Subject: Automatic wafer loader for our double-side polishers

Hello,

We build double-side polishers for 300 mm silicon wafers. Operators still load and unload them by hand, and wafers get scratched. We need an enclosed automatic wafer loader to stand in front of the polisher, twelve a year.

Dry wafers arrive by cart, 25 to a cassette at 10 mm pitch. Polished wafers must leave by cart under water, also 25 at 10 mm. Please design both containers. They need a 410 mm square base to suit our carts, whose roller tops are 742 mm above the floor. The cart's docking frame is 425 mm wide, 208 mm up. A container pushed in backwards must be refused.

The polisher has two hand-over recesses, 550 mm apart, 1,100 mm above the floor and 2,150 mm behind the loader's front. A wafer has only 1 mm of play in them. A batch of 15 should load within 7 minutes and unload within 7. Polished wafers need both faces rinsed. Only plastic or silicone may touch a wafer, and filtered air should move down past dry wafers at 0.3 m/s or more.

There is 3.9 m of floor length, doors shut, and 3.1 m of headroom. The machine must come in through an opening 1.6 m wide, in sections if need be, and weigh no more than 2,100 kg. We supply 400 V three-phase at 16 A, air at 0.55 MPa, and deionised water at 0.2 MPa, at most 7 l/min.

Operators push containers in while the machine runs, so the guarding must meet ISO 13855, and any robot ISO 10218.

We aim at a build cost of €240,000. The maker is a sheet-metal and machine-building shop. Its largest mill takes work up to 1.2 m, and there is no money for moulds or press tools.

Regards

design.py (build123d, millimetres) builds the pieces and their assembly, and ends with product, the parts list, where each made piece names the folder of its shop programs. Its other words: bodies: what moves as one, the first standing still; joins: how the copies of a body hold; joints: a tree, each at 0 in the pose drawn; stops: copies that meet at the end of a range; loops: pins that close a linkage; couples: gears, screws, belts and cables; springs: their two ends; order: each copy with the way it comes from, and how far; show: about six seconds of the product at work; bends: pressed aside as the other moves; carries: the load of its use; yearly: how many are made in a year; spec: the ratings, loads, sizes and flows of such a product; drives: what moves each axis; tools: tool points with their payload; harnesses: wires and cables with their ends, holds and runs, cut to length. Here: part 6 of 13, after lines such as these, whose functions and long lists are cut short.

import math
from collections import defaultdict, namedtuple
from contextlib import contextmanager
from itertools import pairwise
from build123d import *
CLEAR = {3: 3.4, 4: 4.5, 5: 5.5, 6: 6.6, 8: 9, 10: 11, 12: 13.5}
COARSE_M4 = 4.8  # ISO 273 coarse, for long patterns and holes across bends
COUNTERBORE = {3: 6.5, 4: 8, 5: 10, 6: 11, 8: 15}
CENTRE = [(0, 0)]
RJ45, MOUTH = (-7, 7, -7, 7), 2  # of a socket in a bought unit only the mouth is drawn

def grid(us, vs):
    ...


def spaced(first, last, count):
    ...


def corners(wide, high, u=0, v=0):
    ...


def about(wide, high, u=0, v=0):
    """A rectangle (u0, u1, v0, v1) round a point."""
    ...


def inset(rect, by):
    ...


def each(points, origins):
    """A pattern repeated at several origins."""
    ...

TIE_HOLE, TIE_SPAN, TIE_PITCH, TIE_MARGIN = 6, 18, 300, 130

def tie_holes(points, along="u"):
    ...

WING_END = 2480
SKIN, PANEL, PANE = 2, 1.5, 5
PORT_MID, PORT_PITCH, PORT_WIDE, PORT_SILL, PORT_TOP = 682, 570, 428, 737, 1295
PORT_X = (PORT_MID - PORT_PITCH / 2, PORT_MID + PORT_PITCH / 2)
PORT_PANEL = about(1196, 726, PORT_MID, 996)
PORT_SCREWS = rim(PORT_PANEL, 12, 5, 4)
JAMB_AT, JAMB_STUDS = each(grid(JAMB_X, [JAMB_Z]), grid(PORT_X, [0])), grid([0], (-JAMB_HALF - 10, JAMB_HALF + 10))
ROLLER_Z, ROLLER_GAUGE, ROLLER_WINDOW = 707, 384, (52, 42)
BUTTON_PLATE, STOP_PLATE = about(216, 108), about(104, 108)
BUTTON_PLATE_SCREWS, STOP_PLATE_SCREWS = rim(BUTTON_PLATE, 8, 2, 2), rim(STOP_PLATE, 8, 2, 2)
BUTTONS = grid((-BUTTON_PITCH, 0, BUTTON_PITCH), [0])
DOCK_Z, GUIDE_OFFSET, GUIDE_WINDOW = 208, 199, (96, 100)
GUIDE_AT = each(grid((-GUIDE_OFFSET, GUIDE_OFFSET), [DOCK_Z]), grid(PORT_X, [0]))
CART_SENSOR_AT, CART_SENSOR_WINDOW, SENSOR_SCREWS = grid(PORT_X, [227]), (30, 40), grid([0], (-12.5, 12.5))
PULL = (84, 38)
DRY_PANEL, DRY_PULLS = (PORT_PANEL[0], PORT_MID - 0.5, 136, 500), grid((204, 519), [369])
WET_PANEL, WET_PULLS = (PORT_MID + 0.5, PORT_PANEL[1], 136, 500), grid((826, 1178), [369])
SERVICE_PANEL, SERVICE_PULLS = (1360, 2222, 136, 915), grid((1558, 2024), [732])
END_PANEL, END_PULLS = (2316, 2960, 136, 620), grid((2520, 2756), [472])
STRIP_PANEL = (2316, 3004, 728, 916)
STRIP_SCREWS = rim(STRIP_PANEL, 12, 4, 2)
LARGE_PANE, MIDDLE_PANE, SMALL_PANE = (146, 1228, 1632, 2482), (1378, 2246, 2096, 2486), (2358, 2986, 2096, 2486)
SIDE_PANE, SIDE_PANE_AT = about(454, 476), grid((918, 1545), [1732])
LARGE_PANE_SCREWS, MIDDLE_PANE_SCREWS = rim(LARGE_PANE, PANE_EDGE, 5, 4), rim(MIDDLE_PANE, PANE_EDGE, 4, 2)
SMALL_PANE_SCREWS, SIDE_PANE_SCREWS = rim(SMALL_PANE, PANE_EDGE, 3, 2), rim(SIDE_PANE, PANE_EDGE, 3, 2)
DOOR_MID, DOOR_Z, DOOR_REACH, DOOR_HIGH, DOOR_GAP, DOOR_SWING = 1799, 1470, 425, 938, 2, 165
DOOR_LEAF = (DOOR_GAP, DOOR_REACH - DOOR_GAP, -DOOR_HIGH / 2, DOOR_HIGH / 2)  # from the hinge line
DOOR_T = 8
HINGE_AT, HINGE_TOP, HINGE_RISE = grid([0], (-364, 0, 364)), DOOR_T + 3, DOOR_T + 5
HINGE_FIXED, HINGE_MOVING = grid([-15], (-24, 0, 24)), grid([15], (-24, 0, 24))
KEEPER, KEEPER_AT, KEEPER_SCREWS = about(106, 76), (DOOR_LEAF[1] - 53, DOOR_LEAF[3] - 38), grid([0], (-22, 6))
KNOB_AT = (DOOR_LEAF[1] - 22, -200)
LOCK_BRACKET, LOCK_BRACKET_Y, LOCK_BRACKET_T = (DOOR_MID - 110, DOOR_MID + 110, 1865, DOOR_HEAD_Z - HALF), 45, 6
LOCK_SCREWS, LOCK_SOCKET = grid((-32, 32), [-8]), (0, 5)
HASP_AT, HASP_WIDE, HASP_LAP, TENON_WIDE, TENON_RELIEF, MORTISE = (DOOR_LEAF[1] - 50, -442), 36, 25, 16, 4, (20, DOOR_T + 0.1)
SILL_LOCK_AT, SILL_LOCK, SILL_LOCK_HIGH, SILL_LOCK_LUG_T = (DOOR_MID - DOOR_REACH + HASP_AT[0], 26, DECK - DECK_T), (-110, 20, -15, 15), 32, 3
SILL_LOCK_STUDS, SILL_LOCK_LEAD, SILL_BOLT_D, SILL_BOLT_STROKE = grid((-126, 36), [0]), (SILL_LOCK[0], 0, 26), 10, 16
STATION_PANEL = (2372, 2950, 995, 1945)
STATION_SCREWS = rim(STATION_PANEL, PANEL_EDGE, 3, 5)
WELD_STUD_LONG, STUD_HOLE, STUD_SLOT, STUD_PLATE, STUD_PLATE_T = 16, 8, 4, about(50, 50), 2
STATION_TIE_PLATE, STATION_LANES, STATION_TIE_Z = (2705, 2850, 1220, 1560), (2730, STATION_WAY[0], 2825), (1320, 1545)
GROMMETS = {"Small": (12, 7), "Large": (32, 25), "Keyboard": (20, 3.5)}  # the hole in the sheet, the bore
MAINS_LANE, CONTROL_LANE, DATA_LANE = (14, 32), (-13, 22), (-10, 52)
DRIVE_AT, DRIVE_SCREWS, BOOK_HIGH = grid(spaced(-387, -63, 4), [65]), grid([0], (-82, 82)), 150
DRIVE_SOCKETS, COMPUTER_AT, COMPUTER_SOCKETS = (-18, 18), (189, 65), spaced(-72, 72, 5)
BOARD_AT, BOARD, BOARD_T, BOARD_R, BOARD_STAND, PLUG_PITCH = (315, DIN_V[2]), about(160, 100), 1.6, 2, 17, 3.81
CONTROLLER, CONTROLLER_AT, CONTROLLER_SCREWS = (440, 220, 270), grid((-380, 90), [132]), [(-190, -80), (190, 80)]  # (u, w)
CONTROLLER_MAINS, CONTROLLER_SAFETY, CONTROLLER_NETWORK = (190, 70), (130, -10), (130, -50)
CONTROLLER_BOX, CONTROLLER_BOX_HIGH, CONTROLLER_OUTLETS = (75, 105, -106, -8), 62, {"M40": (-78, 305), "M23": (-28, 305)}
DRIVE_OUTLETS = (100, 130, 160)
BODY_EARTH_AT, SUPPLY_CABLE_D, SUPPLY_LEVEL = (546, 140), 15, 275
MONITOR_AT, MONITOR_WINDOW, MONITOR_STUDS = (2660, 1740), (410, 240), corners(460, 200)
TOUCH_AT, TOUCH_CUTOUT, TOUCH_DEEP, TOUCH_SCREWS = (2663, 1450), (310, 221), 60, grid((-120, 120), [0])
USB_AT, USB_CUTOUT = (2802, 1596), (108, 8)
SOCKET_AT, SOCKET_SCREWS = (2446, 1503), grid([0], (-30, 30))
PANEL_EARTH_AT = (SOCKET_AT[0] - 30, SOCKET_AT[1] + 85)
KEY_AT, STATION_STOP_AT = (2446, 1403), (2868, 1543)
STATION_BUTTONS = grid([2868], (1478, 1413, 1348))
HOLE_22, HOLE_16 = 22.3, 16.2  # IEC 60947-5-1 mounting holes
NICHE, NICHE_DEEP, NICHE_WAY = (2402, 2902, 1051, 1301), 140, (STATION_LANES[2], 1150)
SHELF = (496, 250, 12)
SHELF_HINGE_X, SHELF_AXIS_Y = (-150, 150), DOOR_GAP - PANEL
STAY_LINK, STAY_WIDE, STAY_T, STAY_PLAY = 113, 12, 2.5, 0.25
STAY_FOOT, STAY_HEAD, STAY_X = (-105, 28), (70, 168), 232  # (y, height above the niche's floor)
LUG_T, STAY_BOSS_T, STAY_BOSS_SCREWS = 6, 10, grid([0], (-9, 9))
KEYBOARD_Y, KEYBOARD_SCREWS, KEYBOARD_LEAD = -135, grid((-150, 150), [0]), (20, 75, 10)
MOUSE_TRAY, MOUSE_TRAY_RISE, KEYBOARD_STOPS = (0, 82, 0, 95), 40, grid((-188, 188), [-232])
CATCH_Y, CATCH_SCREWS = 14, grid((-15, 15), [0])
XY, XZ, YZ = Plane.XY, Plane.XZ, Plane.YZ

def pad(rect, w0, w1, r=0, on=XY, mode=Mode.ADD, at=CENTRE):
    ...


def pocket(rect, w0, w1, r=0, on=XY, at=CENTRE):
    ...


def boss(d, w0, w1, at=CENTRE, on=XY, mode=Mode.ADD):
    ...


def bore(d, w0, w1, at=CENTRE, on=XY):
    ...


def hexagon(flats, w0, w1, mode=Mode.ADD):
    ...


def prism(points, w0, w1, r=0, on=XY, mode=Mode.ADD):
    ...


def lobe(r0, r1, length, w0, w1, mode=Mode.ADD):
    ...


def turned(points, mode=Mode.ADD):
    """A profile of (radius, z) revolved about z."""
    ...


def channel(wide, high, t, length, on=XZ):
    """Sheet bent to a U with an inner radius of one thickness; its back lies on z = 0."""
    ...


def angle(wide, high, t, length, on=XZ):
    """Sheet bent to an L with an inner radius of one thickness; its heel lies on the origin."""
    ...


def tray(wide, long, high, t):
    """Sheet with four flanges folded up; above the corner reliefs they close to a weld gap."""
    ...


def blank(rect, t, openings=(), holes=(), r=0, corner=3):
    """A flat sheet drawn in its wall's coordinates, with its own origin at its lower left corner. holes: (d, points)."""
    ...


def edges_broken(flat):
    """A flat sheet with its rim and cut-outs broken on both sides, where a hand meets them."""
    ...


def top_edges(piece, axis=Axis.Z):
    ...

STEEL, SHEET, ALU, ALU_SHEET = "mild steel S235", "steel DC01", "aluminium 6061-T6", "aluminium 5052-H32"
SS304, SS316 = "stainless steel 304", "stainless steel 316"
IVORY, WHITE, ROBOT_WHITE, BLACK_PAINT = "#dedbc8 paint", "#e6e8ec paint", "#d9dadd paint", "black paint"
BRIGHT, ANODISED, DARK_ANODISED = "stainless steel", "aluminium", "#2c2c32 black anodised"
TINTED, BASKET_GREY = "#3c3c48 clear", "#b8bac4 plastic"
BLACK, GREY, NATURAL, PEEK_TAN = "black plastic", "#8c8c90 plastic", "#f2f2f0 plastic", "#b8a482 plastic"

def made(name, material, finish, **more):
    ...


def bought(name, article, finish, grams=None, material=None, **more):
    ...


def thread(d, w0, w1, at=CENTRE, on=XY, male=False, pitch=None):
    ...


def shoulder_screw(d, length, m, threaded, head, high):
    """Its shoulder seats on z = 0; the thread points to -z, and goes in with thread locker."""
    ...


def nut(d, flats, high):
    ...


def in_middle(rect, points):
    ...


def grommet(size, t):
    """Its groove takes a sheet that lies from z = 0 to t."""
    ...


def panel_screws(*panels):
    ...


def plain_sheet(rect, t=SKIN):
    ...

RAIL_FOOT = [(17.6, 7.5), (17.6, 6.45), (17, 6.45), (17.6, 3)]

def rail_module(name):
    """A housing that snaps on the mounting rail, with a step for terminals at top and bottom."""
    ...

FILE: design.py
@bought("Network switch", "Ethernet switch, eight ports, 24 V 5 W", "#50545a plastic", 300, "PC")
def make_network_switch():
    return rail_module("Network switch")


@bought("Terminal strip", "100 spring terminals 1.5 mm2 500 V with plug-in bridges", GREY, 520, "PA6")
def make_terminal_strip():
    return rail_module("Terminal strip")


@bought("Earth terminals", "12 earth terminals 6 mm2", "#58a030 plastic", 240, "PA6")
def make_earth_terminals():
    return rail_module("Earth terminals")


def book_unit(wide, deep, sockets, outlets=()):
    """Supply, control and network plug into its top; motors and sensors into its underside."""
    with BuildPart() as unit:
        pad(about(wide, 178), 0, 3)
        pad(about(wide, BOOK_HIGH), 3, deep)
        for high in outlets:
            pocket(about(32, 11, 0, high), BOOK_HIGH / 2 - MOUTH, BOOK_HIGH / 2, on=XZ)
        pocket(RJ45, -BOOK_HIGH / 2, MOUTH - BOOK_HIGH / 2, on=XZ, at=grid(sockets, [DATA_LANE[1]]))
        bore(CLEAR[4], 0, 3, DRIVE_SCREWS)
    return unit.part


@bought("Servo drive", "two-axis servo drive 230 V 800 W with safe torque off", "#2c2e32 plastic", 1600)
def make_servo_drive():
    return book_unit(70, 180, DRIVE_SOCKETS, DRIVE_OUTLETS)


@bought("Vision computer", "fanless vision computer with powered camera ports 24 V 60 W", "#3c4650 plastic", 2800)
def make_vision_computer():
    return book_unit(220, 90, COMPUTER_SOCKETS)


@bought("Robot controller", "six-axis robot controller 230 V 2000 W with two camera ports, safe torque off and a safety module for safely limited space and speed, PL d category 3",
        "#c8c8c4 plastic", 14400, threads=thread(6, 0, 16, CONTROLLER_SCREWS))
def make_robot_controller():
    wide, deep, high = CONTROLLER
    with BuildPart() as controller:
        pad(about(wide, deep), 0, high, 4)
        pocket(about(120, 6, 120), deep / 2 - 2, deep / 2, on=XZ, at=grid([0], spaced(60, 210, 11)))
        pad(CONTROLLER_BOX, high, high + CONTROLLER_BOX_HIGH, 3)
        for d, at in zip((34, 18), CONTROLLER_OUTLETS.values()):
            bore(d, CONTROLLER_BOX[0], CONTROLLER_BOX[0] + MOUTH, [at], YZ)
        pocket(RJ45, high - MOUTH, high, at=[CONTROLLER_NETWORK])
        bore(12, high - MOUTH, high, [CONTROLLER_MAINS, CONTROLLER_SAFETY])
        bore(6, 0, 16, CONTROLLER_SCREWS)
    return controller.part


@made("Interface board", "FR4", "green plastic")
def make_interface_board():
    with BuildPart() as board:
        pad(BOARD, 0, BOARD_T, BOARD_R)
    return board.part


@bought("Board holder", "rail holder for a board 160 x 100, with snap hooks", "#3c8c50 plastic", 90, "PA6")
def make_board_holder():
    half, top = [*RAIL_FOOT, (BOARD[3], 3), (BOARD[3], BOARD_STAND)], BOARD_STAND + BOARD_T
    with BuildPart() as holder:
        prism(half + [(-v, w) for v, w in reversed(half)], BOARD[0] - 1.7, BOARD[1] + 1.7, on=YZ)
        pocket(inset(BOARD, 2), 10, BOARD_STAND)
        for side in (-1, 1):
            hook = [(0.2, BOARD_STAND), (1.7, BOARD_STAND), (1.7, top + 3), (0.4, top + 3), (-0.5, top), (0.2, top)]
            prism([(side * (BOARD[1] + u), w) for u, w in hook[::side]], -30, 30, on=XZ)
        for u, v in corners(2 * BOARD[1] - 12, 2 * BOARD[3] + 1.4):
            pad(about(6, 1.4, u, v), 3, top)
    return holder.part


@bought("Pendant socket", "panel socket M23, 9 poles, with thread M20 x 1", BRIGHT, 60, threads=thread(20, 0, -12, male=True, pitch=1))
@bought("Polisher safety socket", "panel socket M23, 8 poles, with thread M20 x 1", BRIGHT, 60, threads=thread(20, 0, -12, male=True, pitch=1))
@bought("Signal socket", "panel socket M23, 12 poles, with thread M20 x 1", BRIGHT, 60, threads=thread(20, 0, -12, male=True, pitch=1))
def make_signal_socket():
    with BuildPart() as socket:
        hexagon(27, 0, 5)
        boss(20, -12, 0)
        boss(23, 5, 22)
        bore(18, 22 - MOUTH, 22)
    return socket.part


@bought("Supply gland", "cable gland M32 x 1.5", BLACK, 40, "PA6", threads=thread(32, 0, -12, male=True, pitch=1.5))
def make_supply_gland():
    with BuildPart() as gland:
        hexagon(41, 0, 22)
        turned([(0, -12), (16, -12), (16, 22), (19, 22), (13, 36), (0, 36)])
        bore(SUPPLY_CABLE_D, -12, 36)
    return gland.part


@bought("Gland nut", "lock nut M32 x 1.5", BLACK, 6, "PA6", threads=thread(32, 0, 7, pitch=1.5))
def make_gland_nut():
    return nut(32, 41, 7)


# ---- Panels, panes and doors
@made("Port panel", SHEET, IVORY)
def make_port_panel():
    with BuildPart() as panel:
        ports = [(x - PORT_WIDE / 2, x + PORT_WIDE / 2, PORT_SILL, PORT_TOP) for x in PORT_X]
        rollers = [about(*ROLLER_WINDOW, x + side * (ROLLER_GAUGE / 2 + 3), ROLLER_Z) for x in PORT_X for side in (-1, 1)]
        blank(PORT_PANEL, PANEL, ports + rollers, [(COARSE_M4, PORT_SCREWS), (4, each(JAMB_STUDS, JAMB_AT))], r=3, corner=5)
    return edges_broken(panel.part)


def lower_panel(rect, pulls, port=None):
    with BuildPart() as panel:
        openings = [about(*PULL, *at) for at in pulls]
        if port is not None:
            openings += [about(*GUIDE_WINDOW, *at) for at in GUIDE_AT[2 * port:2 * port + 2]] + [about(*CART_SENSOR_WINDOW, *CART_SENSOR_AT[port])]
        blank(rect, PANEL, openings, [(CLEAR[4], panel_screws(rect))], r=3, corner=2)
    return panel.part


@made("Dry dock panel", SHEET, IVORY)
def make_dry_dock_panel():
    return edges_broken(lower_panel(DRY_PANEL, DRY_PULLS, 0))


@made("Wet dock panel", SHEET, IVORY)
def make_wet_dock_panel():
    return edges_broken(lower_panel(WET_PANEL, WET_PULLS, 1))


@made("Service panel", SHEET, IVORY)
def make_service_panel():
    return edges_broken(lower_panel(SERVICE_PANEL, SERVICE_PULLS))


@made("End panel", SHEET, IVORY)
def make_end_panel():
    return edges_broken(lower_panel(END_PANEL, END_PULLS))


def screwed_sheet(rect, t, points, holes=(), d=CLEAR[4]):
    with BuildPart() as sheet:
        blank(rect, t, holes=[(d, points), *holes], r=3)
    return sheet.part


@made("Strip panel", SHEET, IVORY)
def make_strip_panel():
    return edges_broken(screwed_sheet(STRIP_PANEL, PANEL, STRIP_SCREWS))


@made("Button plate", SHEET, IVORY)
def make_button_plate():
    return edges_broken(screwed_sheet(BUTTON_PLATE, PANEL, BUTTON_PLATE_SCREWS, [(HOLE_16, BUTTONS)]))


@made("Stop plate", SHEET, IVORY)
def make_stop_plate():
    return edges_broken(screwed_sheet(STOP_PLATE, PANEL, STOP_PLATE_SCREWS, [(HOLE_22, CENTRE)]))


@made("Large window", "PC ESD", TINTED)
def make_large_window():
    return screwed_sheet(LARGE_PANE, PANE, LARGE_PANE_SCREWS, d=CLEAR[5])


@made("Middle window", "PC ESD", TINTED)
def make_middle_window():
    return screwed_sheet(MIDDLE_PANE, PANE, MIDDLE_PANE_SCREWS, d=CLEAR[5])


@made("Small window", "PC ESD", TINTED)
def make_small_window():
    return screwed_sheet(SMALL_PANE, PANE, SMALL_PANE_SCREWS, d=CLEAR[5])


@made("Side window", "PC ESD", TINTED)
def make_side_window():
    return screwed_sheet(SIDE_PANE, PANE, SIDE_PANE_SCREWS, d=CLEAR[5])


@made("Door leaf", "PC ESD", TINTED)
def make_door_leaf():
    holes = each(HINGE_MOVING, HINGE_AT) + each(KEEPER_SCREWS, [KEEPER_AT]) + [KNOB_AT]
    with BuildPart() as leaf:
        blank(DOOR_LEAF, DOOR_T, [about(*MORTISE, *HASP_AT)], [(CLEAR[4], holes)], r=3, corner=2)
    return leaf.part


@made("Door hasp", "PC", "clear")
def make_door_hasp():  # its tenon is solvent-cemented through the leaf
    with BuildPart() as hasp:
        pad((-HASP_WIDE / 2, HASP_WIDE / 2, 0, SILL_LOCK_AT[1] + 16), 0, DOOR_T, 2)
        pad((HASP_AT[0] - DOOR_REACH - DOOR_GAP - HASP_LAP, HASP_WIDE / 2, 0, 20), 0, DOOR_T, 2)
        fillet(hasp.edges().filter_by(Axis.Z).sort_by_distance((-HASP_WIDE / 2, 20, DOOR_T / 2))[0], 5)
        pad((-TENON_WIDE / 2, TENON_WIDE / 2, -DOOR_T, 0), 0, DOOR_T)
        bore(TENON_RELIEF, 0, DOOR_T, grid((-(TENON_WIDE + TENON_RELIEF) / 2, (TENON_WIDE + TENON_RELIEF) / 2), [0]))
        bore(SILL_BOLT_D + 2, 0, DOOR_T, [(0, SILL_LOCK_AT[1])])
    return hasp.part


SILL_LOCK_UNIT = "solenoid bolt lock 24 V 6 W, stroke 16, spring released, with bolt monitoring contact, 1000 N"


@bought("Sill lock", SILL_LOCK_UNIT, BLACK, 380)
def make_sill_lock():
    with BuildPart() as lock:
        pad(SILL_LOCK, 0, SILL_LOCK_HIGH, 3)
        pad((SILL_LOCK_STUDS[0][0] - 10, SILL_LOCK_STUDS[1][0] + 10, *SILL_LOCK[2:]), 0, SILL_LOCK_LUG_T, 3)
        bore(STUD_HOLE, 0, SILL_LOCK_LUG_T, SILL_LOCK_STUDS)
        bore(SILL_BOLT_D + 0.1, 1, SILL_LOCK_HIGH)
    return lock.part


@bought("Sill lock bolt", SILL_LOCK_UNIT, BRIGHT, 20)
def make_sill_lock_bolt():
    with BuildPart() as bolt:
        boss(SILL_BOLT_D, 1 + SILL_BOLT_STROKE, SILL_LOCK_HIGH + 5 + SILL_BOLT_STROKE)
        chamfer(top_edges(bolt), 2)
    return bolt.part


@made("Keeper plate", SHEET, IVORY)
def make_keeper_plate():
    return screwed_sheet(KEEPER, PANEL, KEEPER_SCREWS)


@made("Hinge backing strip", SS304, BRIGHT)
def make_hinge_backing_strip():
    with BuildPart() as strip:
        pad(about(12, 62, *HINGE_MOVING[1]), 0, 4, 2)
        bore(4, 0, 4, HINGE_MOVING)
    return strip.part


@bought("Hinge fixed leaf", "offset butt hinge 46 x 70 for leaves of 8", "#e8e8e4 paint", 60, "zinc")
def make_hinge_fixed_leaf():
    with BuildPart() as leaf:
        pad((-23, -5.5, -35, 35), 0, HINGE_TOP, 2)
        pad((-7, -1, -11.5, 11.5), DOOR_T + 0.5, HINGE_TOP, at=grid([0], (-23.5, 23.5)))
        for start in (-35, 12):
            boss(9, start, start + 23, [(0, HINGE_RISE)], XZ)
        boss(4, -12, 12, [(0, HINGE_RISE)], XZ)
        bore(CLEAR[4], 0, HINGE_TOP, HINGE_FIXED)
    return leaf.part


@bought("Hinge moving leaf", "offset butt hinge 46 x 70 for leaves of 8", "#e8e8e4 paint", 30, "zinc")
def make_hinge_moving_leaf():
    with BuildPart() as leaf:
        pad((5.5, 23, -35, 35), DOOR_T, HINGE_TOP, 2)
        pad((1, 7, -11.9, 11.9), DOOR_T + 0.5, HINGE_TOP)
        boss(9, -11.9, 11.9, [(0, HINGE_RISE)], XZ)
        bore(4.1, -12, 12, [(0, HINGE_RISE)], XZ)
        bore(CLEAR[4], 0, HINGE_TOP, HINGE_MOVING)
    return leaf.part


@bought("Door knob", "knob 16, M4", "chrome", 15, SS304, threads=thread(4, 0, 10))
def make_door_knob():
    with BuildPart() as knob:
        turned([(0, 0), (5, 0), (5, 9), (8, 12), (8, 16), (6, 18), (0, 18)])
        bore(4, 0, 10)
    return knob.part


@bought("Guard lock", "magnetic guard lock with coded interlock switch 24 V 5 W, 500 N", BLACK, 300)
def make_guard_lock():
    with BuildPart() as lock:
        pad((-42, 42, -32, 40), 0, 30, 4)
        bore(CLEAR[4], 0, 30, LOCK_SCREWS)
        bore(COUNTERBORE[4], 6, 30, LOCK_SCREWS)
        bore(12, 0, MOUTH, [LOCK_SOCKET])
    return lock.part


@bought("Lock magnet plate", "coded magnet actuator of a guard lock", BRIGHT, 90, threads=thread(4, 0, -10, KEEPER_SCREWS))
def make_lock_magnet_plate():
    with BuildPart() as plate:
        pad((-22, 22, -30, 14), 30 - LOCK_BRACKET_Y, 0, 4)
        bore(4, -10, 0, KEEPER_SCREWS)
    return plate.part


@bought("Recessed pull", "snap-in recessed pull 90 x 44", "#d6d2c0 plastic", 14, "ABS")
def make_recessed_pull():
    with BuildPart() as pull:
        pad(inset(about(*PULL), -3), 0, 1, 3)
        pad(inset(about(*PULL), 0.1), -18, 0, 2)
        pad(about(20, PULL[1] + 1), -PANEL - 2, -PANEL)
        pocket(inset(about(*PULL), 1.5), -16.5, 1, 2)
    return pull.part


# ---- Buttons and screens
THREAD_16, THREAD_22 = thread(16, 0, -14, male=True, pitch=1), thread(22, 0, -16, male=True, pitch=1)


@bought("Amber port button", "square lit push button 16 mm 24 V, amber", "#6b5a20 plastic", 14, threads=THREAD_16)
@bought("Green port button", "square lit push button 16 mm 24 V, green", "#1f6b52 plastic", 14, threads=THREAD_16)
@bought("Red port button", "square lit push button 16 mm 24 V, red", "#5c2028 plastic", 14, threads=THREAD_16)
def make_port_button():
    with BuildPart() as button:
        pad(about(25, 25), 0, 10, 1.5)
        pad(about(19, 19), 10, 12, 1)
        boss(16, -14, 0)
        boss(14, -38, -14)
    return button.part


@bought("Start button", "lit push button 22 mm 24 V, green", "#19c27a plastic", 45, threads=THREAD_22)
@bought("Halt button", "push button 22 mm, dark red", "#3a2020 plastic", 45, threads=THREAD_22)
@bought("Reset button", "lit push button 22 mm 24 V, amber", "#8a7a48 plastic", 45, threads=THREAD_22)
@bought("Red lamp", "pilot lamp 22 mm 24 V, red", "#e0183c plastic", 30, threads=THREAD_22)
@bought("Green lamp", "pilot lamp 22 mm 24 V, green", "#19c27a plastic", 30, threads=THREAD_22)
def make_round_button():
    with BuildPart() as button:
        turned([(0, -45), (10, -45), (10, -16), (11, -16), (11, 0), (15, 0), (15, 9), (14, 11), (12, 11), (11, 15), (0, 16)])
    return button.part


@bought("Key switch", "key switch 22 mm", BLACK, 70, threads=THREAD_22)
def make_key_switch():
    with BuildPart() as switch:
        turned([(0, -45), (10, -45), (10, -16), (11, -16), (11, 0), (15, 0), (15, 10), (11, 12), (11, 19), (0, 19)])
        pocket(about(2, 9), 12, 19)
    return switch.part


@bought("Emergency stop", "emergency stop button 22 mm, head 40, two break contacts", "#b3161c plastic", 80, threads=THREAD_22)
def make_emergency_stop():
    with BuildPart() as button:
        turned([(0, -48), (10, -48), (10, -16), (11, -16), (11, 0), (15, 0), (15, 14), (11, 14), (11, 22), (20, 24), (20, 33), (14, 37), (0, 38)])
    return button.part


@bought("Stop guard", "guard ring 70 for an emergency stop button", "#f0a21c plastic", 30, "PA6")
def make_stop_guard():
    with BuildPart() as guard:
        turned([(HOLE_22 / 2, 0), (35, 0), (36, 18), (34, 43), (31, 43), (32, 18), (31, 2), (HOLE_22 / 2, 2)])
        pocket((-13, 13, 30, 60), -40, 40, 6, XZ)
    return guard.part


@bought("Panel nut 16", "panel nut M16 x 1", BLACK, 2, "PA6", threads=thread(16, 0, 5, pitch=1))
def make_panel_nut_16():
    return nut(16, 20, 5)


@bought("Panel nut 22", "panel nut M22 x 1", BLACK, 3, "PA6", threads=thread(22, 0, 6, pitch=1))
def make_panel_nut_22():
    return nut(22, 27, 6)

@made("Operator panel", SHEET, IVORY)
def make_operator_panel():
    with BuildPart() as panel:
        blank(STATION_PANEL, PANEL, [about(*MONITOR_WINDOW, *MONITOR_AT), about(*TOUCH_CUTOUT, *TOUCH_AT), about(*USB_CUTOUT, *USB_AT), NICHE],
              [(CLEAR[4], STATION_SCREWS + each(SOCKET_SCREWS, [SOCKET_AT])), (HOLE_22, [KEY_AT, STATION_STOP_AT, *STATION_BUTTONS]),
               (36, [SOCKET_AT]), (4, [*each(MONITOR_STUDS, [MONITOR_AT]), PANEL_EARTH_AT])], r=3, corner=1)
    return edges_broken(panel.part)


@bought("Panel stud", "STUD M4x12", IVORY)
def make_panel_stud():
    with BuildPart() as stud:
        boss(4, 0, 12)
    return stud.part


@bought("Monitor", "open-frame monitor 18.5 inch 24 V 25 W", "#23272a plastic", 3200)
def make_monitor():
    with BuildPart() as monitor:
        pad(about(436, 262), -40, 0, 3)
        pad(about(480, 230), -2, 0, 3)
        bore(CLEAR[5], -2, 0, MONITOR_STUDS)
    return monitor.part


@bought("Touch panel", "touch panel 12 inch 24 V 20 W", "#4a4f58 plastic", 2600, threads=thread(4, -TOUCH_DEEP, 10 - TOUCH_DEEP, TOUCH_SCREWS))
def make_touch_panel():
    with BuildPart() as panel:
        pad(about(330, 241), 0, 6, 4)
        pocket(about(262, 166), 4.5, 6)
        pad(inset(about(*TOUCH_CUTOUT), 0.5), -TOUCH_DEEP, 0, 2)
        bore(4, -TOUCH_DEEP, 10 - TOUCH_DEEP, TOUCH_SCREWS)
    return panel.part


@made("Touch panel stirrup", SHEET, IVORY)
def make_touch_panel_stirrup():
    with BuildPart() as stirrup:
        channel(TOUCH_CUTOUT[0] + 16, TOUCH_DEEP + SKIN - PANEL, SKIN, 120)
        bore(CLEAR[4], 0, SKIN, TOUCH_SCREWS)
    return stirrup.part


@bought("USB strip", "snap-in USB hub with four sockets in front and two behind", BLACK, 30, "ABS")
def make_usb_strip():
    with BuildPart() as strip:
        pad(inset(about(*USB_CUTOUT), -2), 0, 2, 1)
        pad(inset(about(*USB_CUTOUT), 0.1), -22, 0, 1)
        pad(about(20, USB_CUTOUT[1] + 0.8), -PANEL - 2, -PANEL)
        pocket(about(12.5, 5), -9, 2, at=grid(spaced(-39, 39, 4), [0]))
    return strip.part


@bought("Service socket", "covered service socket, mains and RJ45", "#cfcfc6 plastic", 90, "PC", threads=thread(4, 0, 8, SOCKET_SCREWS))
def make_service_socket():
    with BuildPart() as socket:
        pad(about(66, 84), 0, 14, 5)
        chamfer(top_edges(socket), 2)
        boss(35, -25, 0)
        bore(4, 0, 8, SOCKET_SCREWS)
    return socket.part


# ---- Keyboard shelf
@made("Keyboard niche", SHEET, IVORY)
def make_keyboard_niche():
    wide, high = NICHE[1] - NICHE[0], NICHE[3] - NICHE[2]
    with BuildPart() as niche:
        tray(wide + 2 * SKIN, high + 2 * SKIN, NICHE_DEEP, SKIN)
        bore(4, high / 2, high / 2 + SKIN, [(x + v, NICHE_DEEP - SHELF_AXIS_Y + u) for x in SHELF_HINGE_X for u, v in HINGE_FIXED], XZ)
        bore(CLEAR[4], -high / 2 - SKIN, -high / 2, each(CATCH_SCREWS, [(0, NICHE_DEEP - CATCH_Y)]), XZ)
        bore(CLEAR[4], -wide, wide, each(STAY_BOSS_SCREWS, [(STAY_HEAD[1] - high / 2, NICHE_DEEP - STAY_HEAD[0])]), YZ)
        bore(GROMMETS["Keyboard"][0], 0, SKIN, in_middle(NICHE, [NICHE_WAY]))
    return niche.part


@made("Station tie plate", SHEET, IVORY)
def make_station_tie_plate():
    return screwed_sheet(STATION_TIE_PLATE, SKIN, tie_holes(grid(STATION_LANES, STATION_TIE_Z), "v"), d=TIE_HOLE)


@bought("Keyboard grommet", "slit strain-relief grommet 3.5 for a hole of 20 in sheet of 2", "black rubber", 1, "rubber EPDM")
def make_keyboard_grommet():
    return grommet("Keyboard", SKIN)


@made("Keyboard shelf", SHEET, IVORY)
def make_keyboard_shelf():
    """Its top lies on z = 0 and its flanges point to +z; the hinged edge is at -y."""
    def on_shelf(y):
        return -y - PANEL - SHELF[1] / 2
    with BuildPart() as shelf:
        tray(*SHELF, SKIN)
        bore(4, 0, SKIN, [(x + v, on_shelf(SHELF_AXIS_Y - u)) for x in SHELF_HINGE_X for u, v in HINGE_MOVING])
        bore(CLEAR[4], 0, SKIN, each(KEYBOARD_SCREWS, [(0, on_shelf(KEYBOARD_Y))]))
    return shelf.part


@made("Mouse tray", SHEET, IVORY)
def make_mouse_tray():
    return plain_sheet(MOUSE_TRAY)


@made("Keyboard stop", SHEET, IVORY)
def make_keyboard_stop():
    with BuildPart() as tab:
        angle(18, 22, SKIN, 24, YZ)
    return tab.part


@made("Stay lug", STEEL, IVORY)
def make_stay_lug():
    rise = STAY_FOOT[1] - DOOR_T
    with BuildPart() as lug:
        prism([(-15, 0), (15, 0), (15, 11), (6, rise + 7), (-6, rise + 7), (-15, 11)], 0, LUG_T)
        bore(4, 0, LUG_T, [(0, rise)])
    return lug.part


@made("Stay boss", ALU, IVORY)
def make_stay_boss():
    high = (NICHE[1] - NICHE[0]) / 2 - STAY_X + STAY_T + STAY_PLAY
    with BuildPart() as piece:
        lobe(14, 27, 32, 0, STAY_BOSS_T)
        boss(12, STAY_BOSS_T, high)
        bore(4, high - 9, high)
        bore(4, 0, STAY_BOSS_T, STAY_BOSS_SCREWS)
    return piece.part


def stay_link(far_hole):
    with BuildPart() as link:
        lobe(STAY_WIDE / 2, STAY_WIDE / 2, STAY_LINK, 0, STAY_T)
        bore(5.1, 0, STAY_T)
        bore(far_hole, 0, STAY_T, [(STAY_LINK, 0)])
    return link.part


@made("Lower stay", SHEET, "#eeeeea paint")
def make_lower_stay():
    return stay_link(4)


@made("Upper stay", SHEET, "#eeeeea paint")
def make_upper_stay():
    return stay_link(5.1)


@bought("Stay pivot", "shoulder screw 5 x 3, M4", BRIGHT, 2, SS304, threads=thread(4, 0, -4, male=True))
def make_stay_pivot():
    return shoulder_screw(5, STAY_T + 2 * STAY_PLAY, 4, 4, 9, 3)


@bought("Keyboard", "USB keyboard with touch pad", BLACK, 600, "ABS", threads=thread(4, 0, 8, KEYBOARD_SCREWS))
def make_keyboard():
    with BuildPart() as keyboard:
        pad(about(420, 150), 0, 16, 6)
        pad(about(300, 17, -45, 0), 16, 20, 2, at=grid([0], spaced(-50, 50, 6)))
        pocket(about(70, 70, 160, -15), 15, 16, 4)
        bore(4, 0, 8, KEYBOARD_SCREWS)
    return keyboard.part


@bought("Shelf magnet catch", "magnet catch 40 N", NATURAL, 20, threads=thread(4, 0, 8, CATCH_SCREWS))
def make_shelf_magnet_catch():
    with BuildPart() as catch:
        pad((-22, 22, -8, CATCH_Y - SHELF_AXIS_Y + HINGE_RISE - DOOR_T), 0, 14, 2)
        bore(4, 0, 8, CATCH_SCREWS)
    return catch.part


# ============================== ASSEMBLY ==============================
# ---- The fitter's sequence: where each copy lies, on which body, how it comes in and what holds it
PLACES, BODIES = defaultdict(list), defaultdict(list, frame=[])
JOINS, JOINTS, STOPS, LOOPS, COUPLES, SPRINGS, BENDS, DRIVES, TOOLS = [], [], [], [], [], [], [], [], []
BENCHES, WIRED_AFTER = [[]], {}
UP, DOWN, FORE, AFT, LEFTWARD, RIGHTWARD = (Vector(v) for v in ((0, 0, 1), (0, 0, -1), (0, -1, 0), (0, 1, 0), (-1, 0, 0), (1, 0, 0)))
ABOVE, BELOW, OUT_AT_THE_BACK = (0, 0, 1), (0, 0, -1), AFT * (WING_END + 120)
BY_THE_HATCH = [DOWN * 130, OUT_AT_THE_BACK]
FLOOR, FLIP, HALF_TURN = Location(), Rot(180, 0, 0), Rot(0, 0, 180)
FRONT, SIDE = XZ.location, YZ.location
LEFT = Plane((0, 0, 0), x_dir=(0, -1, 0), z_dir=(-1, 0, 0)).location


def on_face(face, points, w=0, turn=FLOOR):
    return [face * Pos(u, v, w) * turn for u, v in points]


def facing_out(face, points, w):
    """Places on a bolt circle, each with its x pointing outward."""
    return [face * Pos(u, v, w) * Rot(0, 0, math.degrees(math.atan2(v, u))) for u, v in points]


def laid(face, rect, w=0):
    """The place of a blank on its wall."""
    return face * Pos(rect[0], rect[2], w)


def point(place, *local):
    return [round(c, 4) for c in (place * Pos(*local or (0, 0, 0))).position]


def heading(place, way=ABOVE):
    """A Vector holds in the machine's frame, a tuple in the piece's own."""
    if not isinstance(way, Vector):
        way = (place * Pos(*way)).position - place.position
    return [round(c, 6) + 0.0 for c in way]


def copy_of(piece, place, body):
    PLACES[piece].append(place)
    name = f"{piece}-{len(PLACES[piece])}"
    BODIES[body].append(name)
    return name


def way_in(place, way, travel):
    return {"path": [heading(place, move) for move in way]} if isinstance(way, list) else {"from": heading(place, way), "travel": travel}


def put(piece, places, way=ABOVE, travel=60, body="frame", **joins):
    """Fits one copy, or a list of them, and gives their names. joins: kind=copy or copies."""
    several, names, last = isinstance(places, list), [], None
    for k, place in enumerate(places if several else [places]):
        names.append(copy_of(piece, place, body[k] if isinstance(body, list) else body))
        if (move := way_in(place, way, travel)) != last:
            BENCHES[-1].append({"put": [], **(last := move)})
        BENCHES[-1][-1]["put"].append(names[-1])
        for kind, others in joins.items():
            JOINS.extend([names[-1], other, kind] for other in (others if isinstance(others, list) else [others]))
    return names if several else names[0]


def put_unit(place, parts, way=ABOVE, travel=60):
    """Fits the parts of one bought unit in one step. parts: (piece, body) or (piece, body, place in the unit)."""
    names = [copy_of(piece, place * shift[0] if shift else place, body) for piece, body, *shift in parts]
    BENCHES[-1].append({"put": names, **way_in(place, way, travel)})
    return names


def last_fitted():
    return BENCHES[-1][-1]["put"][-1]
